We want a small walking humanoid robot for university labs and developers who write gait and manipulation software. They need something one person can catch and hoist, so 1.3 m tall and 35 kg, with 25 driven axes. Each arm carries 2 kg, also held straight out. The robot has to squat with its knees bent to 100 degrees, stand on one leg with both hands laden, and set its feet flat on ground that slopes 20 degrees any way. It works indoors on dry floors, on a 48 V battery that gives 1.5 hours at a mean 300 W and is swapped without tools.

No hands, please: labs bolt on their own. Their grippers have six M3 screws on a 48 mm circle round a 34 mm spigot ring, 4 mm high with a 26 mm bore, and they need power and data there. Between runs the robot hangs from a gantry with hooks of 12 mm stock, so nothing loose may stick out for the straps to catch. It must know its joint angles when it is switched on. One stop button has to kill all motors, even if one contact or one switch has stuck.

We'll build 60 a year, and parts plus machining should stay under 30,000 euros each. We're equipped like any small robot builder: sheet metal, printing, CNC mills and lathes, a wiring bench and an assembly floor. Outside we can get castings, mouldings, extrusions, forgings, gears, circuit boards, rubber, plating and paint.

**Design reasoning**

## What the joints must hold

I start from estimated link masses, about 40 kg in all, of which 7.6 kg of each leg hangs below the hip roll axis. With 4 kg in the hands the robot weighs 429 N.

- **One leg, hands laden.** The leg centres are 254 mm apart. Hip roll holds 9.81 × (24.5 × 0.127 + 7.6 × 0.254 + 4 × 0.127) = 54 N m.
- **Squat.** With the shins 35 degrees forward, the knees are 0.17 m ahead of the load: 36.7 × 9.81 × 0.17 / 2 = 31 N m each. A step on one leg with the knee 0.2 m ahead takes 79 N m for a moment.
- **Arm straight out.** The flange is 0.47 m from the shoulder. The payload gives 9 N m and the arm itself 10, so 19 N m. At the elbow it is about 8.

## Where 25 axes go

Six for each leg, six for each arm and one at the waist make 25. A neck would cost the waist or a wrist axis, so the head is fixed and its stereo camera looks 20 degrees down.

| Choice | Taken | Alternative, and why it loses |
|---|---|---|
| Gearing | two-row (Wolfrom) planetary, 26 to 83 : 1 | One planetary stage of 9 : 1 needs a motor of 31 / (9 × 0.95) = 3.6 N m at the knee, 2.6 times ours. Twenty-five strain-wave sets would take too much of the budget. |
| Ankle | two drives in the shin, with push rods | A 54 mm drive on the roll axis, 30 mm over the floor, leaves 3 mm for foot and sole. |
| Links | milled from solid | Castings need a pattern for every link, and all drive seats would still be machined. |
| Chest | laser-cut plates, printed shells | A milled box turns most of a large block into chips. |
| Leads | through the joints | Outside loops catch the gantry's straps. |

## One hollow cartridge in four sizes

Each drive has a frameless motor, its reducer, a crossed roller bearing and a driver board round a tube of 10 mm bore.

| Joints | Must hold, N m | Motor × ratio × efficiency | Rated / peak, N m |
|---|---|---|---|
| Hip pitch, knee | 31 (79 in a step) | 1.4 × 30.5 × 0.87 | 37 / 103 |
| Hip roll | 54 (73 with a laden arm out sideways) | 1.25 × 83.3 × 0.75 | 78 / 100 |
| Hip yaw, waist | little when upright | 1.25 × 25.7 × 0.88 | 28 / 79 |
| Shoulder pitch, roll | 19 | 0.42 × 70 × 0.80 | 23 / 50 |
| Upper-arm yaw, elbow | 8 | 0.42 × 37 × 0.86 | 13 / 38 |
| Forearm roll, wrist | 2 | 0.25 × 37 × 0.86 | 7 / 22 |

Hip roll and shoulders use slower gears in the same envelope. With 55.6 : 1 and an efficiency of 0.80, hip roll would hold 55 N m, 18 short of one leg with a laden arm out sideways. Its 83.3 : 1 is a third slower, and I reckon with 0.75, as losses grow with the ratio. The driver caps their peaks at 100 and 50 N m to spare the teeth.

The output gear drives its hub through pins. The shoulders load them hardest: each of four carries 50 / (4 × 0.0125) = 1,000 N, or 1,000 / (1.94 × 3.5) = 147 MPa on the hole. The 7075 hub yields near 500. The pins themselves carry 1,000 / 2.96 = 338 MPa in shear, so their steel must yield well above 338 / 0.577 = 586 MPa; the gear order has yet to say so.

## Forks where a limb twists its joint

Hip roll, knee, shoulder roll, elbow and wrist have an idler bearing opposite the drive. At hip roll the full pitch torque crosses the joint. Over the 70 mm between bearings that is 103 / 0.07 = 1.5 kN, so the idler there is a 6904, good for about 3.7 kN at rest. The arms have 6704s, good for about 0.73 kN. At shoulder roll a pitch peak puts 50 / 0.0575 = 0.87 kN on one, unless the drive's crossed rollers take part of the moment. Before release that share must be worked out, or a 6804 fitted. That is 3 mm wider, for which the drive leaves no room, so the cover would need a raised boss, as at the knee, and the back plate a recess for it. The idlers slide on their journals, so only the drive's bearing locates a fork. Shoulder pitch and upper-arm yaw have no idler and get a pair of crossed roller bearings.

## An ankle with its motors in the shin

Two 28 mm cranks push rods down to the heel, 25 mm behind and 20 mm beside the axes. Moving together they pitch the foot; against each other they roll it. With the foot level they hold 2 × 13 × 25 / 28 = 23 N m in pitch and 18 in roll. On one foot the load may therefore stand 23 / 429 = 54 mm ahead of the ankle, or 42 mm aside, about the sole's edge.

A rod carries 38 / 0.028 = 1.4 kN with the foot level. At the corners of the foot's travel the cranks come within 20 degrees of dead centre, and full torque would put 1.4 / sin 20° = 4 kN on a rod. The longer one, 9 mm thick and 220 mm between balls, buckles near π² × 71,000 × 322 / 220² = 4.7 kN. That margin is too thin. The drivers therefore cap each crank's torque at 38 N m times the sine of its angle to the rod, 13 N m at 20 degrees, so that no rod carries over 1.4 kN, under a third of its buckling load. They can't cap a shock from the ground, so the rods still have to be tested.

The pitch axis lies 20 mm above the roll axis, so both 8 mm pins pass whole through the cross.

## Leads that turn with the joints

Each limb has one chain of leads, from board to board, with 48 V and a CAN pair. Their plugs are 8.2 mm across the corners and pass every hole on their way, 9 mm at least, so leads are finished on the bench. The joints that could wind up a lead have hard stops half a degree beyond their range. A ring magnet on each output tube gives the joint angle at switch-on.

## Power, and cutting it

The pack holds 13 × 3.6 V × 10 Ah = 468 Wh. It slides out at the back after two thumb screws and parts a blind-mate socket. The motor bus passes MOSFETs and a relay in series, and each is opened by its own contact of the stop button. The button sits in a 22 mm dish, so only 5 mm of it stands out in a fall.

## Materials and processes at 60 a year

| Pieces | Material | Process, and what it asks |
|---|---|---|
| Pelvis, hips, thigh halves, knee forks, shins, feet | aluminium 7075-T6 | Milled; pocket corners rounded for the cutter. The thigh is split so that its room opens at the parting face. |
| Drive housings, hubs, rotor shafts | aluminium 7075-T6 | Turned; all seats on one axis |
| Upper arms, forearms | aluminium 6061-T6 | Turned, then milled; loads are lower and the alloy is cheaper |
| Chest base, top, braces, front and back plates | aluminium 6061-T6 | Laser-cut; the 8 mm plates take threads in their edges |
| Camera bracket; knee, elbow and wrist caps | aluminium 5052-H32 | Laser-cut; the bracket bent once |
| Shells, trim covers, cradle, clips | PA12 | Sintered powder; 60 sets pay for no mould |
| Soles | rubber | Laser-cut from sheet |

Motors, gear sets, bearings, rod ends, battery, computer and camera are bought.

## Building and mending it

Drives are built and tested first. The pelvis takes the waist and hip pitch drives, then the hip housings with their roll drives. Each leg from the yoke down is built aside and hung on them. Leads are plugged and drives capped while their backs can still be reached. The chest frame goes on the waist, then arms, head and shells. Stator and fixed ring gear are bonded in, so a worn drive is changed as a unit.

## Check against the brief

| Target | Verdict |
|---|---|
| 1.3 m, 25 axes | Met: 1,301 mm, 25 |
| 35 kg | **Missed:** estimates add up to about 40 kg; 5 kg must come off, first from the milled links, whose strength is then to be worked out anew |
| 2 kg at arm's length | To be tested: on estimated masses 19 of 23 N m at the shoulder, 20 with the payload's centre 50 mm off the flange |
| One leg, hands laden | To be tested: 54 of 78 N m on paper |
| Squat to 100 degrees | Range met, 120; holding time to be tested |
| 20 degree slopes | Met: at least 25 each way |
| 1.5 h at 300 W | **Missed** once the pack is worn: a new one, fully drained, gives 468 / 300 = 1.56 h, but at four fifths of its capacity 1.25 h. To last until then it would need 450 / 0.8 = 563 Wh. Does the buyer want a larger, heavier pack, in a larger bay? Its added weight would have to come off too. |
| Battery swap without tools | Met: two thumb screws, one blind-mate socket |
| Gripper face | Met: six M3 on 48 mm, recess 34 mm wide and 5 deep round a socket with 48 V and CAN, whose 25 mm rim fits the ring's 26 mm bore |
| Gantry | Met: two eyes with 18 mm holes; 429 / (16 × 8) = 3.4 MPa on one alone, and even five times that at the hole's edge is 17 of 500 |
| No loose leads; angles at switch-on | Met: leads run inside the links or under caps; the magnets read a full turn, and the widest joint has 317 degrees between its stops |
| Stop with one fault | To be tested; the circuit provides for it |
| 30,000 euros | Not costed. Shared drive sizes, planetary gears, laser-cut plates and printed shells serve it, but parts and machining must be priced and added up before release. |

The weak spots are my own trades. Hip roll has little margin: one laden arm held out sideways on one leg asks for 54 + 19 = 73 of its 78 N m. The gears must keep an efficiency of 73 / (1.25 × 83.3) = 0.70 for that. As the load is estimated too, both must be tested. There are no brakes, so the robot sags when power is cut and should be on the gantry. The driver boards short the motor windings when the bus is cut, so that it sinks slowly. They lose their own supply with the bus, so each has a capacitor that holds the short until the robot is down. How long that takes has to be timed on the gantry, and sets the capacitor's size. It can still topple, so the gantry's straps stay on in runs until it is down to 35 kg. The hands hang close before the hips, so the software must lift an arm before large moves of the hip, forearm roll or wrist. Foot contact is only estimated from motor torque.

The model that follows has neither the lighter links nor a larger pack yet. Its release waits until the pack is settled with the buyer and both changes are made, weighed and tried on the gantry.

design.py (build123d, millimetres) builds the pieces and their assembly, and ends with product, the parts list, where each made piece names the folder of its shop programs. Its other words: bodies: what moves as one, the first standing still; joins: how the copies of a body hold; joints: a tree, each at 0 in the pose drawn; stops: copies that meet at the end of a range; loops: pins that close a linkage; couples: gears, screws, belts and cables; cables: drawn only; order: each copy with the way it comes from, and how far; show: about six seconds of the product at work; yearly: how many are made in a year; spec: the ratings, loads, sizes and flows of such a product; drives: what moves each axis; tools: tool points with their payload; balances: it walks, flies, swims or balances. Part 1 of 5:

FILE: design.py
"""Slender bipedal humanoid: 1.3 m, 25 driven axes, machined aluminium links round four sizes of joint drive."""

import math
from collections import defaultdict
from functools import cache
from typing import NamedTuple

from build123d import *


# ---------------------------------------------------------------- fits and fasteners
LEAD_IN = 0.4  # chamfer on bores, spigots and seats
SLIP = 0.06  # a spigot is this much under its bore
DRIVE_FIT = 0.02  # the interference of a sun gear or a cable tube, pressed on cold with retaining compound
SEAT = 0.01  # a bearing's pressed ring is this much tight; of a ball bearing only one ring is pressed
SLIDE = 0.02  # and the other slides with this play
BOND = 0.04  # play of a bonded seat
DOWEL_PLAY = 0.02  # of an h8 dowel in a reamed hole
GAP = 0.5  # running gap between two links
PITCH = {2: 0.4, 2.5: 0.45, 3: 0.5, 4: 0.7, 5: 0.8, 6: 1.0}
CLEAR = {2: 2.4, 2.5: 2.9, 3: 3.4, 4: 4.5, 5: 5.5, 6: 6.6}
HEAD = {2: 3.8, 2.5: 4.5, 3: 5.5, 4: 7, 5: 8.5, 6: 10}  # ISO 4762
COUNTERBORE = {2: 4.4, 2.5: 5, 3: 6.2, 4: 8, 5: 9.5, 6: 11}
KEY = {2: 1.5, 2.5: 2, 3: 2.5, 4: 3, 5: 4, 6: 5}
COUNTERSINK = 2.24  # ISO 10642 head, in thread diameters
BUTTON_HEAD = (10.5, 3.3)  # ISO 7380 M6
SCREW_KINDS = {"Cap": ("ISO4762", "12.9"), "Countersunk": ("ISO10642", "10.9"), "Button": ("ISO7380", "10.9"), "Set": ("ISO4026", "45H")}
# Every screw and rod nut is set with medium threadlocker, and edges that a hand or a cable meets are broken by 0.3; neither is drawn
DOWN = (Align.CENTER, Align.CENTER, Align.MAX)

ALLOY, HARD_ALLOY = "aluminium 6061-T6", "aluminium 7075-T6"
BEND = 3  # a cable bends at so many diameters

# ---------------------------------------------------------------- joint drives
# A drive's output face lies on z = 0 and its body below; depths count down from that face.


class Clamp(NamedTuple):
    circle: float  # bolt circle, screws, and the angle of the first
    screws: int
    first: float
    length: int  # of the screws
    thick: float
    outside: float


class Size(NamedTuple):
    name: str
    stator: float  # frameless motor: outside, stack length, end winding, air-gap diameter, rotor bore, bare rim
    stack: float
    winding: float
    air_gap: float
    rotor_bore: float
    rim: float
    motor_rated: float  # N m, N m, rpm at 48 V
    motor_peak: float
    motor_rpm: int
    motor_grams: tuple  # stack, windings, rotor
    teeth: tuple  # Wolfrom planetary set: module, teeth of the sun and of the planets' first and second row, number of planets
    ring: float  # its diameter and length; grams of fixed ring, output ring, carrier and sun
    ring_length: float
    gear_grams: tuple
    roller: tuple  # crossed roller bearing: bore, outside, width, grams
    clamp: Clamp  # the ring that clamps it
    body: float  # housing: outside, and screws in its flange
    flange_screws: int
    circle: float  # output: bolt circle, screws, their thread, the thread of the output ring gear's screws, dowels
    bolts: int
    bolt: float
    gear_bolt: float
    dowel: float
    efficiency: float
    gears: str = ""  # the name of a slower reducer in the same envelope
    limit: float = math.inf  # N m at which the driver caps the current, to spare the gears
    rollers: int = 1  # a matched pair carries a crank or a whole arm that has no idler

    family = property(lambda s: "Small" if s.name == "Wrist" else s.name)  # output bearing, its clamp and the end shield
    build = property(lambda s: "Twin" if s.rollers == 2 else s.name)  # housing and cable tube
    reducer = property(lambda s: s.gears or s.family)
    sun = property(lambda s: s.teeth[0] * s.teeth[1])  # pitch diameters
    planets = property(lambda s: (s.teeth[0] * s.teeth[2], s.teeth[0] * s.teeth[3]))
    fixed_ring = property(lambda s: s.sun + 2 * s.planets[0])
    output_ring = property(lambda s: s.sun + s.planets[0] + s.planets[1])
    carrier_ratio = property(lambda s: 1 + s.fixed_ring / s.sun)
    ratio = property(lambda s: s.carrier_ratio / (1 - s.fixed_ring * s.planets[1] / (s.output_ring * s.planets[0])))
    sun_tip = property(lambda s: s.sun + 2 * s.teeth[0])
    row = property(lambda s: (s.ring_length - GEAR_PLATE - 2 * CARRIER_PLATE - 3 * GEAR_GAP - GREASE_WALL) / 2)  # face width
    hub = property(lambda s: s.roller[0] + 4)  # the output flange, which is the links' pilot
    lip = property(lambda s: round(s.roller[1] - (s.roller[1] - s.roller[0]) / 3))  # the bore of what bears on the bearing's outer ring
    roller_seat = property(lambda s: s.roller[1] - round(ROLLER_FIT * s.roller[1], 2))
    mouth = property(lambda s: s.circle - 2 * s.bolt - 3)
    flange = property(lambda s: s.body + 13)
    flange_circle = property(lambda s: s.body + 6.5)
    extra = property(lambda s: (s.rollers - 1) * s.roller[2])
    roller_end = property(lambda s: ROLLER_START + s.rollers * s.roller[2])
    gear_screw = property(lambda s: GEAR_SCREWS[s.rollers - 1])
    gear_screw_sunk = property(lambda s: s.roller_end - s.extra + GEAR_PLATE - GEAR_SCREWS[0] - 0.3)
    mesh = property(lambda s: s.roller_end + GEAR_PLATE + CARRIER_PLATE + 1.5 * GEAR_GAP + s.row)  # between the planets' two rows
    ring_end = property(lambda s: s.roller_end + s.ring_length)
    stack_start = property(lambda s: s.ring_end + 1 + s.winding)
    stack_end = property(lambda s: s.stack_start + s.stack)
    shield = property(lambda s: s.stack_end + s.winding + 1)  # inner face of the end shield
    shield_back = property(lambda s: s.shield + SHIELD_WEB)
    housing_end = property(lambda s: s.shield_back + SHIELD_RIM)
    shield_thread = property(lambda s: 3.5 if s.family == "Small" else 3)  # through a small housing's thin wall the screws reach further in
    board = property(lambda s: s.shield_back + BOARD_POST)  # the board's inner face
    length = property(lambda s: s.board + BOARD_T + CAP_ROOM + CAP_WALL)
    plug = property(lambda s: s.board + BOARD_T + PLUG_AXIS)  # depth at which the cables leave the plugs
    rated = property(lambda s: int(s.motor_rated * s.ratio * s.efficiency))
    peak = property(lambda s: int(min(s.motor_peak * s.ratio * s.efficiency, s.limit)))
    speed = property(lambda s: int(s.motor_rpm * 6 / s.ratio))


LARGE = Size("Large", 85, 13, 5.5, 63, 51, 2.2, 1.4, 3.9, 2400, (164, 168, 120), (1, 33, 21, 18, 6), 83, 13.5, (50, 179, 123, 28), (60, 76, 8, 90), Clamp(83, 16, 0, 6, 2, 89.4), 90, 8, 48, 6, 5, 4, 4, 0.87)  # 30.5 to 1
MEDIUM = Size("Medium", 70, 18, 5, 51, 40, 2, 1.25, 3.5, 2400, (161, 110, 112), (0.75, 34, 23, 19, 6), 68, 13.5, (39, 123, 79, 15), (50, 66, 8, 80), Clamp(70.5, 16, 11.25, 8, 3, 85), 75, 8, 40, 6, 5, 4, 4, 0.88)  # 25.7 to 1
SMALL = Size("Small", 50, 14, 4, 35, 26, 1.6, 0.42, 1.2, 3800, (69, 43, 49), (0.55, 38, 19, 17, 6), 47, 15, (20, 47, 37, 10), (30, 41, 5, 21), Clamp(47.5, 6, 0, 6, 2, 53.9), 54, 6, 25, 8, 3, 2.5, 2, 0.86)  # 37 to 1
WRIST = SMALL._replace(name="Wrist", stack=8, motor_rated=0.25, motor_peak=0.7, motor_rpm=5000, motor_grams=(40, 43, 32))
HIP_ROLL = MEDIUM._replace(gears="Hip roll", teeth=(0.8, 36, 20, 19, 7), gear_grams=(36, 113, 89, 21), efficiency=0.75, limit=100)  # 83 to 1; one leg with a laden arm held out sideways takes 73 N m
SHOULDER = SMALL._replace(gears="Shoulder", teeth=(0.5, 44, 19, 18, 7), gear_grams=(22, 48, 37, 12), efficiency=0.8, limit=50)  # 70 to 1; the arm held out with its payload takes 19 N m
TWIN, SHOULDER_TWIN = SMALL._replace(rollers=2), SHOULDER._replace(rollers=2)  # ankles and arm yaw; shoulder pitch
ROLLER_START, ROLLER_SHOULDER, CLAMP_BOLT = 3.5, 1.4, 2.5  # the bearing stands 0.2 proud of the housing, so the clamp ring always bears on it
CLAMP_TAP, CLAMP_DRILL = 1, 2  # the tap goes this far past a clamp screw's tip, and the drill so many pitches further, short of the gear room
ROLLER_FIT = 0.0003  # its outer ring is tight by this share of its diameter, and set with retaining compound, which holds it when the housing is warm
NOSE = ROLLER_START - SMALL.clamp.thick  # a small drive's output stands this far out of its clamp ring
FLANGE_START, FLANGE_T, FLANGE_BOLT = 3.7, 3, 3
FLANGE_SEAT = FLANGE_START + FLANGE_T
FACE_BOLTS, FACE_THREAD = 6, 8  # the ankle drives have no flange, but threads in their face
STOP_PIN, STOP_ANGLE, STOP_HEIGHT, STOP_PLAY = 4, 135, 2.5, 0.2  # a hardened pin in a small drive's face, which runs in an arc groove of the link
RING_LOBE, RING_STEP, OUTPUT_RING_GAP = 8.6, 0.55, 0.25  # round lobes on its outside key the fixed ring gear; it seats on a step, in which the output ring turns
GEAR_PLATE, GEAR_PIN, GEAR_SCREWS, GEAR_GAP, CARRIER_PLATE, GREASE_WALL = 4.5, 4, (10, 14), 0.2, 0.7, 0.4  # the screws' lengths through one bearing and through a pair
PIN_PLAY = 0.06  # the output ring gear's pins are this much under the hub's reamed holes, so that all enter at once; retaining compound fills the play
SUN_BORE, SUN_HUB, GREASE_LIP = 16, 19, 1
ROTOR_BEARING, WAVE_WASHER = (15, 21, 4), (18.4, 19.9, 0.2, 0.8)  # 6702; bore, outside, thickness and fitted height
ROTOR_FLOAT = 0.25  # a shock moves the rotor back this far, until its rear bearing lands on a step of the shield
SHAFT_BORE, SHAFT_COLLAR, ROTOR_SEAT = 12.6, 17, 7
TUBE_D, TUBE_WALL, TUBE_START, TUBE_FLANGE = 12, 1, 2.5, (14, 0.8)  # the cable tube turns with the output
HALL, HALL_ANGLES = (1.2, 3, 3), (183, 195, 207)  # three linear Hall sensors, potted in the end winding 120 electrical degrees apart, read the rotor's own magnets
MAGNET, MAGNET_START, MAGNET_SENSOR = (11.5, 16, 2.5), -0.2, 11  # the output's angle is read from a ring magnet, which gives its sensor 67 mT radially and 25 across
SHIELD_WEB, SHIELD_LIP, SHIELD_RIM, SHIELD_RIM_T, SHIELD_BOSS, SHIELD_STEP = 1.7, 0.9, 2.6, 2.4, 24.5, 0.8
SHIELD_SCREW, SHIELD_SCREW_AT, SHIELD_SCREW_SUNK, SHIELD_SCREW_ANGLES = (2, 4), 1.6, 0.15, (30, 150, 270)
BOARD_D, BOARD_BORE, BOARD_T, BOARD_POST, POST_D = 48, 17, 1.2, 2.8, 5.6
BOARD_CIRCLE, BOARD_BOLT, BOARD_ANGLES = 40, 2.5, (15, 165, 285)
LEAD_CIRCLE, LEAD_D, LEAD_HOLE, LEAD_ANGLES = 42, 1.6, 1.8, (226, 240, 254)
SENSOR_LEAD, SENSOR_HOLE, SENSOR_ANGLES = 0.6, 0.8, (180, 185, 192, 197, 204, 209)  # of the Hall sensors and the thermistor; they pass the shield in pairs
BRIDGE_AT, HEAT_PAD, HEAT_BOSS = 16.6, (4, 15, 0.5), 1.3  # the bridge's switches give their heat to the shield
SOCKET, LINE_SOCKET, PLUG, PLUG_NOSE = (7, 12.6, 6.2), (14, 10, 5.6), (5.5, 8, 4.4), (4.8, 7, 3.4)  # hybrid connector: length, width, height
PLUG_AXIS, PLUG_HOLE, LATCH = 3.7, 9, (0.8, 3, 0.5)  # over the board; the smallest hole on a lead's way, which its plug passes; a line socket's latch: thickness, width and barb
SOCKET_PINS, SOCKET_PIN_ROW = [(-4.2, 1.8), (4.2, 1.8), (-1, 0.9), (1, 0.9)], 4  # plus, minus and the CAN pair: place and hole; behind the mouth
SOCKETS = [((-1, 15.3), 0), ((13.8, -8), 150)]  # mouth and heading: one lies on a chord, so that its plug and cable pass the drive's seat, the other faces the tube
CAP_D, CAP_WALL, CAP_ROOM, CAP_BOSS, CAP_EDGE, CAP_BORE = 51.5, 1.2, 5.2, 7.4, 3, 15
JAW, JAW_START, JAW_L, JAW_W = 3.6, PLUG[0] + 0.15, 2.5, 8  # close behind each plug, jaws of the cap squeeze the lead: their gap, their distance from the socket, length and width
GUIDE_D, GUIDE_H, GUIDE_THROAT = 19.4, 1.4, 9.8  # a standing bell mouth, narrower than the tube, keeps the lead off the tube's turning end


# ---------------------------------------------------------------- what all links share
LAND = 8  # a drive's flange is screwed to a ring this thick
PILOT, PILOT_WALL = 1.2, 3  # the ring that centres a link on a drive's hub
DOWEL_IN_LINK = 4
IDLER, HIP_IDLER = (20, 27, 4), (20, 37, 9)
KNEE_IDLER, KNEE_BOSS, KNEE_BOSS_H, KNEE_SHOULDER = (20, 32, 7), 39, 3, 23  # 6804 at the knee, whose fork carries the side moment of a step; it sits in a boss that the idler plate covers: diameter and height; the journal's shoulder
IDLER_SHOULDER, COVER_RIM, COVER_WEB = 22, 3.5, 2  # the idler slides on its journal, so only the drive's bearing locates a fork
CAP_T, CAP_PLAY = 1.5, 0.6
ARM_CABLE, LEG_CABLE = 3, 4
CLIP_W, CLIP_L, CLIP_FLOOR, CLIP_GRIP = 7, 16, 1, 0.4  # a clip in a plate's groove grips the lead, and covers it where it crosses the drive's flange screws
SWING = {"waist": 155, "hip": 158, "shoulder": 150, "arm": 150, "forearm": 113}  # to either side, of the joints that could wind up their cable
OVERRUN = 0.5  # a hard stop lies this many degrees outside its joint's range

# ---------------------------------------------------------------- axes and pose
HIP_X, HIP_DROP, HIP_YAW = 127, 13, 76  # roll axis from the middle, under the pitch axis; yaw face under it
THIGH, SHIN, ANKLE_DROP, ANKLE_Z = 299, 299, 20, 30  # hip roll to knee to ankle pitch to ankle roll to the floor
WAIST_Z, WAIST_FLANGE_H = 142, 17  # over the hip pitch axis
SHOULDER_X, SHOULDER_Z, NECK_Z = 171, 284, 358  # over the chest's floor
ARM_YAW, UPPER_ARM, FOREARM, WRIST_DROP, HAND_DROP = 63, 230, 120, 47, 73
LEG_BACK, LEG_IN = 1, 1
ARM_FORWARD, ARM_OUT, ARM_TURN, ELBOW_BEND, WRIST_BEND = 6, {1: 1.8, -1: 0}, {1: 0, -1: -3}, 13, 7

# ---------------------------------------------------------------- pelvis and waist
PELVIS_W, PELVIS_R, PELVIS_TOP, PELVIS_FLAT, PELVIS_SHOULDER = 76, 56, 83, 47, 58
HIP_OUTPUT, HIP_RECESS = 66, 105
PELVIS_FLUTE, PELVIS_FLUTE_CIRCLE, PELVIS_FLUTE_ANGLES = 30, 72, range(180, 361, 45)  # they lighten the wall between the flange screws
PELVIS_ROOM = (48, 14, 75)  # half its width, its floor and its roof
PELVIS_COVER_T, PELVIS_COVER_SCREWS = 2, [(36, 7), (-36, 7), (54, 47), (-54, 47)]
VENT = ((55, 20), (65, 20), 5)
WAIST_D, WAIST_BORE, WAIST_SEAT, WAIST_RING = 103, 96, 83.5, 18
TIE_CIRCLE, TIES, TIE_SUNK = 85, 8, 11.2
RIB_D, RIB_WALL, RIB_FLOOR, RIB_SLOT, RIB_FIRST, RIB_PITCH, RIB_SLOTS = 108, 4, 6, 3.4, 15, 7.5, 9
CHEST_BOLTS = [(30, 30), (-30, 30), (-30, -30), (30, -30)]
WAIST_STOP, WAIST_PIN_OUT = 46.2, 3.5  # a pin under the waist flange runs in a rebate of the sleeve: radius, and how far it stands out

# ---------------------------------------------------------------- hip
HIP_R, HIP_W, HIP_NECK_R, HIP_CROWN, HIP_NECK_FOOT = 50, 40.5, 52, 16, -23
HIP_COVER_D, HIP_COVER_T, HIP_FLOOR, HIP_OPENING, HIP_RIB_END, HIP_COVER_SCREW = 89, 2.5, 6, (-36, 26, -16), 14, (-3, 54)
YOKE_R, YOKE_CHEEK, YOKE_TOP, YOKE_FLOOR = 41, 11, -45, 6
YOKE_RELIEF = [(-YOKE_R, -58), (-13, -47.8)]  # lets the leg swing inward
YOKE_NOTCH, CHEEK_RELIEF = (24, -62.5), (40, (58, -41), 5)  # they clear the pelvis's rim: half width and floor; diameter, centre and depth
ZERO_HOLE, ZERO_PIN = (14, -30), 4  # a pin through the yoke into the drum's cover sets the roll axis to zero
YOKE_SCREWS, YOKE_DOWELS = [(x, -67) for x in (-32, -13, 13, 32)], [(-23, -58), (23, -58)]
HIP_CLIP, YOKE_LOOP = -42, [(0, 4, -65), (-23, -7, -59), (-23, -28, -58), (30, -28, -58), (30, 0, -60), (0, 0, -60)]  # the middle of the lead's clip; the corners of the yaw lead's loop
YAW_LUG, YAW_LUG_H, YAW_LUG_HALF = 88, 2, 6  # a lug under the yoke meets one on the thigh's rim: inner diameter, height, half the angle

# ---------------------------------------------------------------- thigh and knee; heights from the knee axis
THIGH_D, THIGH_GAP, THIGH_TOP, THIGH_FLOOR, THIGH_WALL, THIGH_SPIGOT = 97, 2.5, 133, 6, 2.5, 50
THIGH_SECTIONS = [(3, 34.5, -56.5, 36, -40), (THIGH_TOP, 28.5, -38, 44, -14)]  # height, the front's half width and y, the side's x and front edge
THIGH_BACK, THIGH_NECK, THIGH_NECK_TOP, THIGH_ROOF, THIGH_BLEND = 38, 22, 100, 10, 7
THIGH_DIP, THIGH_DIP_W = [(23, 78), (11.5, 86), (11.5, 104), (32, 119.5)], (6, 35)  # takes the calf's hood at full bend: its outline, and its reach toward -x and +x
THIGH_BORE_RUNOUT = 2  # the spigot's bore runs this far past the roof, so that it meets the room's round corners in a blunt edge
KNEE_R, KNEE_W, KNEE_ROOM = 54.5, 34, 103
THIGH_BOLTS = [(x * side, y) for side in (1, -1) for x, y in ((31, 0), (15.5, 27), (15.5, -27))]
THIGH_BOSS, THIGH_BOSS_R, THIGH_BOSS_ANGLES, THIGH_WALL_BOSSES = 9, 50, (-20, -113, -160, -67), [(-41, 72), (-36, 108), (16.5, 70), (17, 114.5)]
THIGH_TOP_DOWEL = (30.5, 127)
THIGH_LOOP = [(-30, 14, 151), (8, 14, 151), (8, -12, 151), (-15, -12, 108)]  # slack that lets the yaw drive be plugged outside its seat
FORK_R, FORK_W, FORK_LIP, FORK_TAIL, FORK_CHEEK = 61.5, 40.5, -35, -50, 5.5
FORK_RIB, FORK_LEDGE, FORK_COVE = 20, -63, 6.2  # beside its front rib the fork's round hub runs into a ledge: the rib's half width, the ledge's height, the blend's radius
FORK_ROOM, FORK_BORE, FORK_GROOVE, FORK_FLOOR = (13, -33, 26, 7), 22, 4.6, 1  # a lightening pocket; the lead's way under the cap, on a floor that keeps it off the thigh
FORK_WINDOW, FORK_WELL = (5, -47, -60.2), (27.5, 38.8, -56.4)  # where the plug goes down into the shin: half width, top and foot; from x to x, and the roof
FORK_SCREWS = [(-24, -58.5), (0, -60.7), (24, -58.5)]
KNEE_RANGE, KNEE_HEEL = (-5, 120), (58, 69)  # the fork's heel lands flat on the thigh's back, between these distances from the axis

# ---------------------------------------------------------------- shin and ankle; heights from the knee axis
SHIN_TOP, SHIN_ROOF = -66, 10
SHIN_SECTIONS = [(SHIN_TOP, 19, -51, FORK_W, -29), (-165, 16, -37.5, 31.5, -19.5), (-277, 12.5, -11.5, 15, -8)]  # as the thigh's
SHIN_BACK, SHIN_SLOT_TOP, SHIN_SLOT = 32, -123, (2, 14)
SHIN_CABLE_HOLE, SHIN_BUSH = ((32.5, 0), PLUG_HOLE, 21), (-69.5, 9)  # spot, diameter, depth; the top and length of the bush that grips the lead in it
SHIN_POST = (7, -183, -193)  # half width, top, bottom
SHIN_BOLTS, SHIN_DOWELS = [(x * side, y) for side in (1, -1) for x, y in ((14, -41), (25, -16), (25, 14))], [(31, -22), (-31, -10)]
ANKLE_DRIVES, ANKLE_OUTPUTS = ((-3, -97), (0, -153)), (47, 37.5)  # upper and lower drive, as (x, z) and y; the upper rod passes behind the lower crank
MOTOR_PLATE_T, MOTOR_BOSS, MOTOR_SEAT = 5, 57.2, 3
MOTOR_PLATE_SCREWS, CALF_SCREWS, CALF_BOSS = [(26, -71.5), (-26, -71.5), (28.5, -118), (-28.5, -119.5), (0, -188)], [(33.5, -74), (-33.5, -76), (0, -199)], 7.6
CALF_FLOOR = 4  # under the heads of the cover's screws, whose tips stay clear of the shin
CALF_WALL, CALF_SECTIONS = 1.8, [  # height, the shin's half width, then two corners toward +x and two toward -x, as (x, y)
    (SHIN_TOP, 40.5, (31, 58), (22, 63), (-33, 63), (-40.5, 50)), (-78, 39.6, (35, 73), (27, 77), (-24, 72), (-39.6, 58)), (-88, 38.8, (37.8, 74), (31, 81.5), (-20, 81.5), (-38.8, 62)),
    (-106, 37.4, (37.8, 74), (31, 81.5), (-24, 81.5), (-37.4, 64)), (-128, 35.7, (32.5, 71), (22, 81.5), (-29, 81.5), (-37, 65)), (-143, 34.7, (31.5, 66), (16, 72), (-35, 72), (-40.8, 65)),
    (-163, 33.5, (31.2, 62), (16, 72), (-35, 72), (-40.8, 65)), (-185, 32.2, (31.2, 58), (14, 72), (-24, 72), (-34.5, 63)), (-204, 31, (30.8, 54), (23, 61), (-22, 61), (-33.3, 54))]
CALF_HOOD = (20, 37, 54)  # a hood covers the upper crank through these angles; it and the calf stand a little proud of the shin's flank
TOE_DOWN, TOE_UP, ANKLE_ROLL = 25, 50, 25  # the linkage reaches all of this together, with its cranks 20 degrees short of dead centre
CRANK, CRANK_REST, CRANK_T, CRANK_BALL, CRANK_BOSS = 28, 8, 6.5, 20, 14  # radius, angle with the foot level, thickness, the ball's height over the hub
CRANK_ARM = 10  # the arm's top over the hub's face; behind it the disc stays low, since the upper rod passes the lower crank
ROD_D, ROD_THREAD, ROD_START, ROD_NUT = 9, 6, 18, (10, 3)
ROD_BALL, ROD_BALL_W, ROD_NECK, ROD_COLLAR, ROD_EYE, ROD_EYE_W, ROD_END_H = 15, 17, 8, 13, 20, 6, 36  # a rod end
HEEL, HEEL_POST = (20, 25, 10), 6.5  # a heel ball, from the ankle's roll axis
ANKLE_R, ANKLE_W, ANKLE_GAP, ANKLE_THROAT, ANKLE_WEB, ANKLE_RECESS = 11.5, 15, 10, 22, 13.5, 3
PITCH_STOP, CROSS_NOTCH, CROSS_WING = (6.5, 5.2), 8, (10.5, 16, 10)  # the corner of a tooth between the shin's ears, and the floor of its notch; from where to where a wing lands on the foot, and its half length
ANKLE_PIN, ROLL_PIN, PIN_LOCK, TOE_LOCK = 8, (-22, 28), 2.5, -18.7  # the roll pin's ends; a set screw locks each pin
CROSS_RECESS = (6, 8, 2.5)  # half width, half height, depth
CROSS_R, CROSS_L, BUSH = 11, 15, (10, 7.5, 15, 1)  # bush: outside, length, flange and its thickness
FOOT_OUTLINE = [(18, -95, 6), (42.5, -65, 10), (42.5, 85, 18)]
FOOT_T, SOLE_T, FOOT_EDGE = 11, 4, 2
HEEL_ROOM, TOE_ROOM = (-9, [(16, 19, 5.5), (16, 50, 5.5)]), [(15, -89, 5.5), (26, -75, 5.5), (26, -64, 5.5)]  # lightening pockets over the sole
TOE_BLOCK, HEEL_BLOCK = (8, [(8, -56), (23, -27), (23, -CROSS_L)], [(7, -36), (11, -26), (11, -CROSS_L)]), (2, [(29, CROSS_L), (29, 56), (12, 76)], [(11.8, CROSS_L), (11.8, 42), (8, 52)])  # top, then half the outline at the foot and at the top

# ---------------------------------------------------------------- arm
DRUM_W, CHEEK_OUT = 32.5, 39.5  # half widths of all drums and forks
ARM_COVER_D, ELBOW_COVER_D, LID_SPIGOT, LID_SCREW, LID_SCREW_ANGLES = 68, 74, 11, 7.5, (55, 125)
SHOULDER_R, SHOULDER_NECK = 36, 63
ADAPTER_D, ADAPTER_H, ADAPTER_FLANGE, ADAPTER_FLOOR, ADAPTER_SCREWS, ADAPTER_SCREW_Z = 52, 20, 5, 5, 6, 12
TEARDROP_T, TEARDROP_STRAIGHT, TEARDROP_TIP = 6, 10, 58
ARM_D, ARM_GAP, ARM_WALL, HORN_TOP, SADDLE_LOW, SADDLE_FLOOR = 76, 2.5, 2.5, -24, -41, 8
ARM_NOTCHES, ARM_NOTCH = 20, (6, 1.5)  # in the upper arm's rim: width and depth
SADDLE_BOLTS, SADDLE_BOSS, SADDLE_CABLE = [(12.5, -48), (-12.5, -48)], (8, 10), -50
SHOULDER_CLIP, SADDLE_LOOP = -31, [(0, 17.5, -52), (27, 17.5, -53), (27, -17, -53), (0, 0, -52.7)]  # as at the hip; the loop lies under the bolts
ELBOW_R, SCALLOP_TOP, SCALLOP_KNEE, SCALLOP_NECK = 39, 106, 72, 21
FOREARM_D, FOREARM_END_D, FOREARM_FLOOR, FOREARM_FLAT = 78, 72, -43, ((-30, -43), (-37.7, -80))
FOREARM_DIP = (-49, 24)  # the front lip's lowest point, and the radius of its corners
WRIST_R, WRIST_RING, WRIST_RING_T, WRIST_NECK, WRIST_FLARE = 36, 74, 8, 17, (110, 21)
HAND_D, HAND_L, TOOL_CIRCLE, TOOL_RECESS, TOOL_RECESS_DEPTH, HAND_FACE_T = 72, 31, 48, 34, 5, 8
CHEEK_SLOT, CHEEK_FLOOR, CHEEK_LIFT, CHEEK_SLANT, CHEEK_ENTRY = 4.4, 1.2, 3, 25, 45  # the cable's way under a cap, and the angle of the slot by which it enters with the drum
CHEEK_SHIFT, LINER_WAY, ELBOW_LINER, WRIST_LINER = 2.5, 3.6, (-28, -51), (25, 36)  # the slanted hole lies this far inside the lead, and a liner fills it between two heights
PIN_FLANGE, PIN_SCREW, PIN_SCREWS = (35, 2), (2.5, 5), (28, 3, 90)  # of the idler pin: diameter and thickness; thread and length; circle, number and first angle
FOREARM_LID, FOREARM_LOOP = (-51, 1.5, 60), [(-20, -4, -62), (-14, 20, -59), (19, 16, -55.5), (3.5, -18, -55)]  # its underside, wall and flange; slack under it that lets the roll drive be plugged

# ---------------------------------------------------------------- chest; heights from its floor
CHEST_OUTLINE = [(93, -2.5, 6), (127, 200, 600), (121, 319, 10), (84, 332, 60), (44, 356, 20)]
CHEST_FRONT = [(0, 0, 0, 0, 0), (50, 0, 0, 0, 0), (57, 2, 2, 2, 0), (67, 16, 16, 8, 0)]  # depth, how far the foot, the side and the top stand in, and how far the floor drops
CHEST_BACK = [(0, 0, 0, 0, 0), (50, 5, 0, 0, 7), (56, 7, 2, 2, 7), (62, 15, 10, 6, 4)]
SHELL_T, SHELL_BOSS_FLOOR, SHELL_SCREW, SHELL_FLOOR_SCREW = 2.5, 4, (94, 247), (76, 34)
FRAME_W, FRAME_D, FRAME_TOP, PLATE_T, BAR_T, FRAME_THREAD = 89, 46, 324, 4, 8, 9.5
SHOULDER_OUTPUT = FRAME_W + FLANGE_SEAT
SHOULDER_PLATE_FOOT, EYE, EYE_R, EYE_HOLE = 246, (22, 344), 17, 18
FRAME_SCREWS = [(x * side, z) for side in (1, -1) for x, z in ((15, 4), (68, 4), (85, 262), (85, 310), (42, 320))]
BRACE_ENDS, BRACE_FOOT, BRACE_W = (36, 234), (14, 18), 10  # heights at the front plate and at the back plate
BATTERY, BATTERY_FLANGE, BATTERY_FLANGE_T, BATTERY_EAR = (62, -10, 22, 190), 4, 4, 20  # half width, front, bottom, top
BATTERY_SCREWS, BATTERY_GRIP = [(73, 106), (-73, 106)], (45, 110, 165, 34, 12)  # a bar across a recess: half width, bottom, top and floor, and the bar's width
BATTERY_PLUG, BATTERY_NOSE, BATTERY_SOCKET, BATTERY_SOCKET_HOLES = (20, 31), (14, 8, 8), (32, 12, 12), [(12, 0), (-12, 0)]
CRADLE_RAIL, CRADLE_WALL, CRADLE_SCREWS = (35, 43), 4, [(39 * side, y) for side in (1, -1) for y in (-2, 38)]
RESISTOR, RESISTOR_SPOT, RESISTOR_HOLES = (14, 27, 14), (62, 152), [(9.9, 9.15), (-9.9, -9.15)]  # it burns the energy of braking
POWER_BOARD, POWER_BOARD_Z, POWER_BOARD_T, POWER_HOLES, SPACER_H = (55, 40), 80, 1.6, (50, 35), 5  # half sizes
POWER_PLUGS = {"battery": (-55, 0), "resistor": (-55, 22), "left leg": (-30, -40), "waist": (0, -40), "right leg": (30, -40), "left arm": (-34, 40), "computer": (0, 40), "right arm": (34, 40),
               "fans": (55, 25), "button": (55, 15), "stop": (55, 2), "charger": (55, -18)}
PLUG_LIFT, POWER_PEGS = 4.5, {2.4: [(-31.7, 1.4)], 1.65: [(9.9, 37.6), (-9.9, 37.6)]}  # holes for the pegs of the main fuse's holder and the computer's socket
COMPUTER, COMPUTER_Z, COMPUTER_HOLES = (39.5, 50, 30), 190, (29, 43)
IMU, IMU_Z, IMU_HOLES = (15, 12, 10), 268, [(10, 0), (-10, 0)]
FAN, FAN_T, FAN_HOLES, FAN_DUCT, FAN_SPOTS = 50, 10, 20, 47, [(48, 219), (-48, 219)]
SPEAKER, SPEAKER_T, SPEAKER_SPOT = 40, 5.5, (0, 219)
STOP_SPOT, BUTTON_SPOT, CHARGER_SPOT = (0, 278), (62, 278), (-62, 278)
STOP_DISH, STOP_FLOOR, STOP_SUNK = 60, 44, 22  # the stop button stands in a dish, so that a fall does not shear it off

# ---------------------------------------------------------------- head; heights from its underside
NECK_D, NECK_WALL, NECK_BOLTS = 90, 2, [(27.5, 27.5), (-27.5, 27.5), (-27.5, -27.5), (27.5, -27.5)]
HEAD_D, HEAD_H, HEAD_SEAM, HEAD_BAND, HEAD_EDGE, HEAD_CHAMFER, HEAD_WALL, HEAD_FLOOR = 134, 123, 100, 3, 12, 6, 2, 3
HEAD_SPIGOT, HEAD_SCREW_ANGLES = 9, (50, 130)
VISOR_Z, VISOR_L, VISOR_H, VISOR_OPENING, VISOR_SWEEP, VISOR_DEPTH, WINDOW_T = 65, 92, 28, 20, 31, 4, 2
EAR_D, EAR_Z, EAR_X, EAR_L = 48, 60, 69, 10
CAMERA, CAMERA_SCREWS, BRACKET_T, BRACKET_W = (90, 25, 25), 45, 2, 35
CAMERA_FACE, CAMERA_TILT = (-39, 70), 20  # close behind the window and high in the slot, its stereo pair sees from 10 degrees up to 48 down


# ================================================================ features
def sin(angle):
    return math.sin(math.radians(angle))


def cos(angle):
    return math.cos(math.radians(angle))


def polar(radius, angle):
    return radius * cos(angle), radius * sin(angle)


def ring_of(diameter, count, first=0):
    return [polar(diameter / 2, first + 360 * k / count) for k in range(count)]


def corners(x, y):
    return [(x, y), (-x, y), (-x, -y), (x, -y)]


def both_sides(half):
    """An outline from its right half, which runs upward."""
    return [*half, *((-p[0], *p[1:]) for p in reversed(half) if p[0])]


def across_x(x):
    """The plane at x, in which a sketch has y and z."""
    return Plane.YZ.offset(x)


def across_y(y):
    """The plane at y, in which a sketch has x and z."""
    return Plane.XZ.offset(-y)


def across_z(z):
    return Plane.XY.offset(z)


def outline(points):
    """A sketch through corners (u, v), or (u, v, radius) where they are rounded."""
    clockwise = sum(a[0] * b[1] - a[1] * b[0] for a, b in zip(points, [*points[1:], points[0]])) < 0
    with BuildSketch() as sketch:
        Polygon(*[p[:2] for p in (points[::-1] if clockwise else points)], align=None)
        for u, v, radius in (p for p in points if len(p) == 3):
            fillet(sketch.vertices().sort_by_distance((u, v, 0))[0], radius)
    return sketch.sketch


def discs(diameter, spots=((0, 0),)):
    with BuildSketch() as sketch:
        with Locations(*spots):
            Circle(diameter / 2)
    return sketch.sketch


def panel(u0, u1, v0, v1, radius=0):
    return outline([(u, v, radius) if radius else (u, v) for u, v in ((u0, v0), (u1, v0), (u1, v1), (u0, v1))])


def groove(start, end, width):
    """A slot with round ends, between the centres of its ends."""
    way = Vector(end) - Vector(start)
    with BuildSketch() as sketch:
        with Locations(Vector(start) + way / 2):
            SlotCenterToCenter(way.length, width, rotation=math.degrees(math.atan2(way.Y, way.X)))
    return sketch.sketch


def sector(inside, outside, middle, half):
    """A piece of a ring, half degrees to either side of an angle."""
    return joined(discs(outside), less=[discs(inside)]) & outline([(0, 0), polar(outside, middle - half), polar(outside, middle + half)])


def joined(*sketches, less=(), rounds=()):
    """Sketches as one, less others; rounds: (u, v, radius) near the corners that are rounded."""
    with BuildSketch() as sketch:
        add(sketches)
        for cut in less:
            add(cut, mode=Mode.SUBTRACT)
        for u, v, radius in rounds:
            fillet(sketch.vertices().sort_by_distance((u, v, 0))[0], radius)
    return sketch.sketch


def eased(sketch, radius):
    """A pocket's outline with all its corners rounded for the cutter."""
    core = sketch.face().outer_wire().offset_2d(-radius, kind=Kind.ARC)
    return Sketch([Face(core.offset_2d(radius, kind=Kind.ARC))])


def tangent(u, v, radius, side):
    """Where a line from (u, v) touches the circle about the origin, anticlockwise of it if side is 1."""
    return polar(radius, math.degrees(math.atan2(v, u) + side * math.acos(radius / math.hypot(u, v))))


def lofted(sections, ruled=True):
    """A solid through sketches that lie in their planes."""
    with BuildPart() as solid:
        loft([section.face() for section in sections], ruled=ruled)
    return solid.part


def pad(sketch, across, start, end, mode=Mode.ADD):
    """Extrudes a sketch along x, y or z from start to end."""
    extrude(across(start) * sketch, amount=abs(end - start), dir=across(end).origin - across(start).origin, mode=mode)


def pocket(sketch, across, start, end):
    pad(sketch, across, start, end, Mode.SUBTRACT)


def trim(sketch, across, start, end):
    pad(sketch, across, start, end, Mode.INTERSECT)


def spun(profile):
    """A solid of revolution about z, through (diameter, z), or (diameter, z, chamfer), or (diameter, z, -radius)."""
    with BuildPart() as solid:
        with BuildSketch(Plane.XZ) as section:
            Polygon(*[(p[0] / 2, p[1]) for p in profile], align=None)
            for d, z, size in (p for p in profile if len(p) == 3):
                corner = section.vertices().sort_by_distance((d / 2, z, 0))[0]
                chamfer(corner, size) if size > 0 else fillet(corner, -size)
        revolve(axis=Axis.Z)
    return solid.part


def turn(profile, at=Location(), mode=Mode.ADD):
    add(at * spun(profile), mode=mode)


def bore(steps, places, chamfered=0):
    """Stepped holes, (diameter, depth) from the mouth down, along -z of each place."""
    profile, top = [(0, 0)], 0
    for d, depth in steps:
        profile += [(d, -top), (d, -depth)]
        top = depth
    if chamfered:
        profile[1:2] = [(steps[0][0] + 2 * chamfered, 0), (steps[0][0], -chamfered)]
    tool = spun([*profile, (0, -top)])
    add([place * tool for place in places], mode=Mode.SUBTRACT)


def tap(thread, depth, places, through=False, pitches=3):
    """Tapped holes; a blind one is drilled some pitches deeper."""
    bore([(thread, depth)] + [(thread - PITCH[thread], depth + pitches * PITCH[thread])] * (not through), places)


def clear(thread, depth, places, sunk=0):
    """Clearance holes, counterbored by sunk."""
    bore([(COUNTERBORE[thread], sunk)] * bool(sunk) + [(CLEAR[thread], depth)], places)


def countersink(thread, depth, places, sunk=0):
    """Countersunk holes for heads whose tops lie at the places, sunk under the surface."""
    head = COUNTERSINK * thread
    tool = spun([(0, sunk), (head + 2 * sunk, sunk), (CLEAR[thread], (CLEAR[thread] - head) / 2), (CLEAR[thread], -depth), (0, -depth)])
    add([place * tool for place in places], mode=Mode.SUBTRACT)


def on(frame, spots, z=0, flip=False):
    """Places at spots of a frame's plane, facing its +z, or its -z if flipped."""
    return [frame * Pos(u, v, z) * Rot(180 * flip, 0, 0) for u, v in spots]


def on_y(y, spots, side):
    """Places at (x, z) in the plane at y, facing +y or -y."""
    return [facing((x, y, z), side * Y, X) for x, z in spots]


def on_x(x, spots, side):
    return [facing((x, y, z), side * X, Y) for y, z in spots]


def facing(point, normal, x_dir=None):
    return Location(Plane(origin=point, z_dir=normal, x_dir=x_dir))


def point(frame, *at):
    return (frame * Pos(*at)).position


def way(frame, direction):
    return point(frame, *direction) - frame.position


HERE = Location()
X, Y, Z = Vector(1, 0, 0), Vector(0, 1, 0), Vector(0, 0, 1)


# ================================================================ standard parts
def hex_socket(top, across_flats, depth):
    with BuildSketch() as socket:
        RegularPolygon(across_flats / 2, 6, major_radius=False)
    pocket(socket.sketch, across_z, top, top - depth)


def make_cap_screw(d, length):
    with BuildPart() as screw:
        turn([(0, -length), (d, -length, 0.12 * d), (d, 0), (HEAD[d], 0), (HEAD[d], d), (0, d)])
        hex_socket(d, KEY[d], d / 2)
    return screw.part


def make_countersunk_screw(d, length):
    with BuildPart() as screw:
        turn([(0, -length), (d, -length, 0.1 * d), (d, (1 - COUNTERSINK) * d / 2), (COUNTERSINK * d, 0), (0, 0)])
        hex_socket(0, 2 * d / 3, 0.45 * d)
    return screw.part


def make_button_screw(d, length):
    across, high = BUTTON_HEAD
    with BuildPart() as screw:
        turn([(0, -length), (d, -length, 0.1 * d), (d, 0), (across, 0), (across, high, 0.4 - high), (0, high)])
        hex_socket(high, 4, 2.1)
    return screw.part


def make_set_screw(d, length):
    with BuildPart() as screw:
        turn([(0, -length), (d, -length, 0.12 * d), (d, 0), (0, 0)])
        hex_socket(0, d / 2, d / 2)
    return screw.part


def make_thumb_screw(d, length):
    with BuildPart() as screw:  # its knurl is undrawn
        turn([(0, -length), (d, -length, 0.12 * d), (d, 0), (2 * d, 0), (2 * d, 1.5 * d), (4 * d, 1.5 * d, 0.4), (4 * d, 1.5 * d + 3.5, 0.4), (0, 1.5 * d + 3.5)])
    return screw.part


def make_dowel(d, length, play=DOWEL_PLAY):
    with BuildPart() as dowel:
        turn([(0, 0), (d - play, 0, 0.1 * d), (d - play, length, 0.1 * d), (0, length)])
    return dowel.part


def plain_ring(inside, outside, z0, z1):
    with BuildPart() as ring:
        turn([(inside, z0), (outside, z0), (outside, z1), (inside, z1)])
    return ring.part


def make_cable_bush(d, outside, length):
    """It is slit along one side and goes over the finished lead; the slit is shut, and undrawn"""
    return plain_ring(d, outside - BOND, -length, 0)


def make_wave_washer():
    """As it sits, on z = 0; free, it is twice as high."""
    inside, outside, t, height = WAVE_WASHER
    wave = both_sides([(11, height / 2), (8, 0), (6, 0), (1.5, height - t)])
    with BuildPart() as washer:
        pad(outline([*wave, *((x, z + t) for x, z in reversed(wave))]), across_y, -outside, outside)
        trim(joined(discs(outside), less=[discs(inside)]), across_z, 0, height)
    return washer.part


def plug_nose(play):
    """Two of its corners are cut off, which keys it."""
    half, low, high = (PLUG_NOSE[1] + play) / 2, PLUG_AXIS - (PLUG_NOSE[2] + play) / 2, PLUG_AXIS + (PLUG_NOSE[2] + play) / 2
    return outline(both_sides([(half, low), (half, high - 1.2), (half - 1.2, high)]))


def make_socket():
    """It stands on z = 0 with its mouth at the origin, facing +x; its contacts are undrawn"""
    length, width, height = SOCKET
    with BuildPart() as socket:
        pad(panel(-width / 2, width / 2, 0, height), across_x, -length, 0)
        pocket(plug_nose(0), across_x, 0, -PLUG_NOSE[0] - 0.2)
        for y, hole in SOCKET_PINS:
            pad(discs(hole - 0.2, [(-SOCKET_PIN_ROW, y)]), across_z, 0, -BOARD_T - 0.6)
    return socket.part


def make_line_socket():
    """Its latch springs over the plug and hooks behind it."""
    (length, width, height), (thick, wide, barb) = LINE_SOCKET, LATCH
    outer, hook, tip = width / 2, PLUG[0] + 0.05, PLUG[1] / 2 - barb
    with BuildPart() as socket:
        pad(panel(-outer, outer, PLUG_AXIS - height / 2, PLUG_AXIS + height / 2, 0.5), across_x, -length, 0)
        pocket(plug_nose(0), across_x, 0, -PLUG_NOSE[0] - 0.2)
        pad(outline([(0, outer), (0, outer - thick), (hook, outer - thick), (hook, tip), (hook + 0.4, tip), (hook + 2, outer - 0.6), (hook + 2, outer)]), across_z, PLUG_AXIS - wide / 2, PLUG_AXIS + wide / 2)
    return socket.part


def make_plug():
    length, width, height = PLUG
    with BuildPart() as plug:
        pad(panel(-width / 2, width / 2, PLUG_AXIS - height / 2, PLUG_AXIS + height / 2, 1.5), across_x, 0, length)
        pad(plug_nose(DRIVE_FIT), across_x, 0, -PLUG_NOSE[0])
    return plug.part


def make_bearing_ring(sizes, outer):
    """One ring of a sealed bearing that stands on z = 0; the inner ring carries the rolling elements as a ridge."""
    inside, outside, width = sizes[:3]
    pitch, ridge, middle = (inside + outside) / 2, (outside - inside) / 10, width / 2
    face, seat = (pitch + 0.1, outside) if outer else (pitch - 0.1, inside)
    with BuildPart() as ring:
        turn([(face, 0), (seat, 0, 0.2), (seat, width, 0.2), (face, width), (face, middle + ridge), (face + 2 * ridge, middle), (face, middle - ridge)])
    return ring.part


# ================================================================ pieces of the joint drives
def output_spots(s):
    return ring_of(s.circle, s.bolts, 180 / s.bolts)


def gear_screw_spots(s):
    return ring_of(s.circle, s.bolts // 2, 360 / s.bolts)


def dowel_spots(s):
    """Reamed through the hub: the output ring gear's pins enter from behind, a link's dowels from the front."""
    return ring_of(s.circle, s.bolts // 2)


def link_dowel_spots(s):
    return [spot for spot in dowel_spots(s) if abs(spot[1]) > 1]


def flange_spots(s):
    return ring_of(s.flange_circle, s.flange_screws, 180 / s.flange_screws)


def clamp_spots(s):
    return ring_of(s.clamp.circle, s.clamp.screws, s.clamp.first)


def face_spots():
    return ring_of(SMALL.clamp.circle, FACE_BOLTS, 180 / FACE_BOLTS)


def stop_spot():
    return polar(SMALL.clamp.circle / 2, STOP_ANGLE)


def stop_pin_length(s):
    return 12 if s.rollers == 2 else 10

def cover_spots(s):
    """The flange screws that run on through a drum into its cover; they keep clear of the cable."""
    return [spot for spot in flange_spots(s) if abs(spot[1]) > 0.45 * s.flange_circle]


def land_spots(s, covered):
    """The flange screws that are threaded into the link."""
    return [spot for spot in flange_spots(s) if not (covered and spot in cover_spots(s))]


def ring_lobes(s, play=0):
    """As many as the flange has screws; they just pass the stator's bore."""
    return joined(discs(RING_LOBE + play, ring_of(s.stator - 0.2 - RING_LOBE, s.flange_screws, 180 / s.flange_screws)), less=[discs(s.ring - 1)])


def shield_screw_places(d, z):
    return [facing((*polar(d / 2, angle), z - SHIELD_SCREW_AT), (*polar(1, angle), 0), Z) for angle in SHIELD_SCREW_ANGLES]


def board_spots():
    return [polar(BOARD_CIRCLE / 2, angle) for angle in BOARD_ANGLES]


def lead_spots(angles=LEAD_ANGLES):
    return [polar(LEAD_CIRCLE / 2, angle) for angle in angles]


def socket_places():
    """On the driver board's outer face, which is z = 0."""
    return [facing((*mouth, 0), -Z, (*polar(1, heading), 0)) for mouth, heading in SOCKETS]


def heat_pad_outline():
    deep, wide, _ = HEAT_PAD
    return Rot(0, 0, LEAD_ANGLES[1]) * panel(BRIDGE_AT - deep / 2, BRIDGE_AT + deep / 2, -wide / 2, wide / 2, 0.5)


def drive_housing(s, flanged=True):
    """The output bearing goes in from the front and all else from behind, to either side of a shoulder."""
    outside, shield_bore, gear_room, shoulder = s.body - SLIP, s.stator + SHIELD_STEP, s.ring - 2 * RING_STEP, -s.roller_end - ROLLER_SHOULDER
    front = [(s.flange, -FLANGE_START, 0.3), (s.flange, -FLANGE_SEAT, 0.3), (outside, -FLANGE_SEAT)] if flanged else [(outside, -FLANGE_START, LEAD_IN)]
    ring_seat = -s.mesh - GEAR_GAP / 2
    with BuildPart() as housing:
        turn([(s.roller_seat, -FLANGE_START, 0.3), *front, (outside, -s.housing_end, 0.3), (shield_bore, -s.housing_end, 0.3), (shield_bore, -s.shield), (s.stator + BOND, -s.shield), (s.stator + BOND, -s.stack_start),
              (s.ring + BOND, -s.stack_start, 0.3), (s.ring + BOND, ring_seat), (gear_room, ring_seat), (gear_room, shoulder), (s.lip, shoulder), (s.lip, -s.roller_end), (s.roller_seat, -s.roller_end)])
        pocket(ring_lobes(s, BOND), across_z, -s.stack_start, ring_seat)
        tap(CLAMP_BOLT, s.clamp.length - s.clamp.thick + ROLLER_START - FLANGE_START + CLAMP_TAP, on(HERE, clamp_spots(s), -FLANGE_START), pitches=CLAMP_DRILL)
        if flanged:
            clear(FLANGE_BOLT, FLANGE_T, on(HERE, flange_spots(s), -FLANGE_START))
        else:
            tap(3, FACE_THREAD, on(HERE, face_spots(), -FLANGE_START))
        if s.build in ("Twin", "Wrist"):
            bore([(STOP_PIN, stop_pin_length(s) - STOP_HEIGHT - FLANGE_START)], on(HERE, [stop_spot()], -FLANGE_START))
        countersink(SHIELD_SCREW[0], 3, shield_screw_places(outside - 2 * SHIELD_SCREW_SUNK, -s.shield), 2 * SHIELD_SCREW_SUNK)
    return housing.part


def clamp_outline(s):
    """A wide ring prises its screws less; it is notched round the heads of the flange screws."""
    head = HEAD[FLANGE_BOLT] + 0.9
    return joined(discs(s.clamp.outside), less=[discs(s.lip)] + [discs(head, flange_spots(s))] * (s.clamp.outside > s.flange_circle - head))


def bearing_clamp(s):
    """Screwed to the housing's face, it bears on the output bearing's outer ring."""
    thick = s.clamp.thick
    with BuildPart() as ring:
        pad(clamp_outline(s), across_z, 0, thick)
        countersink(CLAMP_BOLT, thick, on(HERE, clamp_spots(s), thick))
        if s.family == "Small":
            clear(3, thick, on(HERE, face_spots(), thick))
            bore([(STOP_PIN + 0.1, thick)], on(HERE, [stop_spot()], thick))
    return ring.part


def output_hub(s):
    """The ring on its back is the shoulder of the front rotor bearing."""
    back, floor, ring = -s.roller_end + 0.1, -TUBE_START - TUBE_FLANGE[1], ROTOR_BEARING[1] - 0.2
    with BuildPart() as hub:
        turn([(s.mouth, 0, LEAD_IN), (s.hub - SLIP, 0, 0.3), (s.hub - SLIP, -ROLLER_START), (s.roller[0] + SEAT, -ROLLER_START), (s.roller[0] + SEAT, back, LEAD_IN),
              (ring, back), (ring, back - 0.4), (ring - 2.2, back - 0.4), (ring - 2.2, back), (TUBE_D, back), (TUBE_D, floor, 0.3), (s.mouth, floor)])
        tap(s.bolt, s.roller_end - s.extra, on(HERE, output_spots(s)), through=not s.extra)
        clear(s.gear_bolt, s.roller_end, on(HERE, gear_screw_spots(s)), sunk=s.gear_screw_sunk)
        bore([(s.dowel, s.roller_end)], on(HERE, dowel_spots(s)))
    return hub.part


def rotor_shaft(s):
    """It slides into the front bearing; the rear one is pressed on it."""
    front, nose, journal, sun = -s.roller_end - 0.3, ROTOR_BEARING[0] - SLIDE, ROTOR_BEARING[0] + SEAT, SUN_BORE + DRIVE_FIT
    seat, rear = -s.stack_start + 1, -s.shield_back + SHIELD_LIP + WAVE_WASHER[3] + ROTOR_BEARING[2]
    end, shoulder = rear - ROTOR_BEARING[2], s.rotor_bore + 2
    with BuildPart() as shaft:
        turn([(SHAFT_BORE, front), (nose, front, 0.3), (nose, front - ROTOR_BEARING[2]), (sun, front - ROTOR_BEARING[2]), (sun, -s.ring_end),
              (SUN_HUB, -s.ring_end), (SUN_HUB, seat + 2.2), (shoulder, seat + 2.2), (shoulder, seat + 1), (s.rotor_bore - BOND, seat + 1), (s.rotor_bore - BOND, seat + 1 - ROTOR_SEAT, LEAD_IN),
              (SHAFT_COLLAR, seat + 1 - ROTOR_SEAT), (SHAFT_COLLAR, rear), (journal, rear), (journal, end, 0.3), (SHAFT_BORE, end)])
        if s.rotor_bore > 2 * SUN_BORE:  # lightening holes
            bore([((s.rotor_bore - SUN_HUB) / 2 - 3.5, ROTOR_SEAT + 1.2)], on(HERE, ring_of((s.rotor_bore + SUN_HUB + 1) / 2, 6), seat + 2.2))
    return shaft.part


def end_shield(s):
    """Its outer face lies on z = 0; three posts on it carry the driver board, and a boss cools the bridge. Three radial screws hold it against a shoulder."""
    rim, lip, front = s.stator + SHIELD_STEP - BOND, WAVE_WASHER[0], SHIELD_LIP + WAVE_WASHER[3] + ROTOR_BEARING[2]
    inside, seat, recess, stop = rim - 2 * SHIELD_RIM_T, ROTOR_BEARING[1] + SLIDE, WAVE_WASHER[1] + 0.2, SHIELD_LIP + WAVE_WASHER[3] - ROTOR_FLOAT
    pairs = [(a + b) / 2 for a, b in zip(SENSOR_ANGLES[::2], SENSOR_ANGLES[1::2])]
    with BuildPart() as shield:
        turn([(lip, 0), (inside, 0), (inside, -SHIELD_RIM), (rim, -SHIELD_RIM), (rim, SHIELD_WEB, 0.3), (SHIELD_BOSS, SHIELD_WEB), (SHIELD_BOSS, front), (seat, front, 0.3),
              (seat, stop), (recess, stop), (recess, SHIELD_LIP), (lip, SHIELD_LIP)])
        pad(discs(POST_D, board_spots()), across_z, 0, -BOARD_POST)
        pad(heat_pad_outline(), across_z, 0, -HEAT_BOSS)
        if rim < BOARD_CIRCLE + 3 * POST_D:  # no cutter passes between post and rim
            pad(joined(*(groove(spot, polar(rim, angle), POST_D) for spot, angle in zip(board_spots(), BOARD_ANGLES))) & discs(rim - 1), across_z, 0, -SHIELD_RIM)
        tap(BOARD_BOLT, BOARD_POST + SHIELD_WEB, on(HERE, board_spots(), SHIELD_WEB), through=True)
        tap(SHIELD_SCREW[0], s.shield_thread, shield_screw_places(rim, SHIELD_WEB))
        bore([(2 * LEAD_D, SHIELD_WEB)], on(HERE, lead_spots() + lead_spots(pairs), SHIELD_WEB))
    return shield.part


def cable_tube(s):
    """Pressed into the hub up to its flange; the magnet sits against a shoulder at its end."""
    (flange, thick), inside, seat, stem = TUBE_FLANGE, TUBE_D - 2 * TUBE_WALL, TUBE_D + DRIVE_FIT, TUBE_D - 0.1
    shoulder, end = -s.shield_back - MAGNET_START, -s.shield_back - MAGNET_START - MAGNET[2]
    with BuildPart() as tube:
        turn([(inside, -TUBE_START, -0.7), (flange, -TUBE_START), (flange, -TUBE_START - thick), (seat, -TUBE_START - thick), (seat, 0.6 - s.roller_end), (stem, 0.1 - s.roller_end), (stem, shoulder),
              (MAGNET[0] - BOND, shoulder), (MAGNET[0] - BOND, end), (inside, end, -0.5)])
    return tube.part


def make_driver_board():
    """Its inner face, with the output's angle sensor, is the top; the sockets are on the other."""
    with BuildPart() as board:
        pad(discs(BOARD_D), across_z, 0, BOARD_T)
        pocket(discs(BOARD_BORE), across_z, 0, BOARD_T)
        pocket(discs(BOARD_BOLT + 0.2, board_spots()), across_z, 0, BOARD_T)
        pocket(joined(discs(LEAD_HOLE, lead_spots()), discs(SENSOR_HOLE, lead_spots(SENSOR_ANGLES))), across_z, 0, BOARD_T)
        for y, hole in SOCKET_PINS:
            bore([(hole, BOARD_T)], [place * Pos(-SOCKET_PIN_ROW, y) for place in socket_places()])
    return board.part


def in_lane(k, start, end, width, aside=0):
    """A field of the board along the way of one socket's lead, from the socket's mouth."""
    mouth, heading = SOCKETS[k]
    return Pos(*mouth) * Rot(0, 0, heading) * panel(start, end, aside - width / 2, aside + width / 2)


def guide_outline():
    """A ring round the board's bore, with an anvil under each pair of the cap's jaws."""
    end, reach = JAW_START + JAW_L, SOCKETS[0][0][1] - BOARD_BORE / 2 + JAW_W
    return joined(discs(GUIDE_D), in_lane(0, JAW_START - 1, end, reach, (JAW_W - reach) / 2 - 1), in_lane(1, JAW_START, end, JAW_W - 2))


def make_lead_guide():
    """It is bonded into the board's bore, whose outer face is z = 0; the plugs slide over it."""
    spigot = BOARD_BORE - 0.3
    with BuildPart() as guide:
        pad(guide_outline(), across_z, 0, -GUIDE_H)
        pocket(in_lane(0, -SOCKET[0] - 0.2, 0.2, SOCKET[1] + 0.4), across_z, 0, -GUIDE_H)  # a flat that clears the socket
        pad(discs(spigot), across_z, 0, BOARD_T)
        turn([(0, BOARD_T), (GUIDE_THROAT, BOARD_T), (GUIDE_THROAT, 0.3, -1), (BOARD_BORE - 1, -GUIDE_H), (0, -GUIDE_H)], mode=Mode.SUBTRACT)
    return guide.part


def make_drive_cap():
    """Its bosses bear on the board at z = 0. It goes on over the mated plugs: its jaws lock them in their sockets, and take the pull and twist of the leads."""
    floor, inside, end = -CAP_ROOM - CAP_WALL, CAP_D - 2 * CAP_WALL, JAW_START + JAW_L
    top, foot = PLUG_AXIS + 0.1, GUIDE_H + 0.2
    gap = joined(groove((0, top), (0, 0), JAW), outline(both_sides([(JAW / 2 + 0.6, foot), (JAW / 2, foot + 1)])))
    with BuildPart() as cap:
        turn([(CAP_BORE, floor), (CAP_D, floor, CAP_EDGE), (CAP_D, BOARD_T), (inside, BOARD_T), (inside, -CAP_ROOM, CAP_EDGE - 0.7), (CAP_BORE, -CAP_ROOM)])
        pad(discs(CAP_BOSS, board_spots()), across_z, -CAP_ROOM, 0)
        clear(BOARD_BOLT, -floor, on(HERE, board_spots(), floor, flip=True), sunk=-floor - 2)
        for k, place in enumerate(socket_places()):
            pocket(joined(in_lane(k, -SOCKET[0] - 0.4, 0.4, SOCKET[1] + 0.8), in_lane(k, 0, JAW_START, PLUG[1] + 0.8)) & discs(inside), across_z, floor, 0)
            pocket(in_lane(k, end, (CAP_D, end + 3)[k], JAW_W), across_z, floor, -GUIDE_H + 0.8)
            pad(in_lane(k, JAW_START, end, JAW_W), across_z, -CAP_ROOM, -foot)
            extrude(place * (across_x(JAW_START) * gap), amount=JAW_L, dir=way(place, X), mode=Mode.SUBTRACT)
    return cap.part


def make_motor_stack(s):
    with BuildPart() as stack:
        turn([(s.air_gap, -s.stack_start), (s.stator, -s.stack_start), (s.stator, -s.stack_end), (s.air_gap, -s.stack_end)])
        with Locations((0, 0, -s.stack_start)), PolarLocations(s.air_gap / 2, 18):  # slot mouths
            Box(2.4, 1.2, s.stack, align=DOWN, mode=Mode.SUBTRACT)
    return stack.part
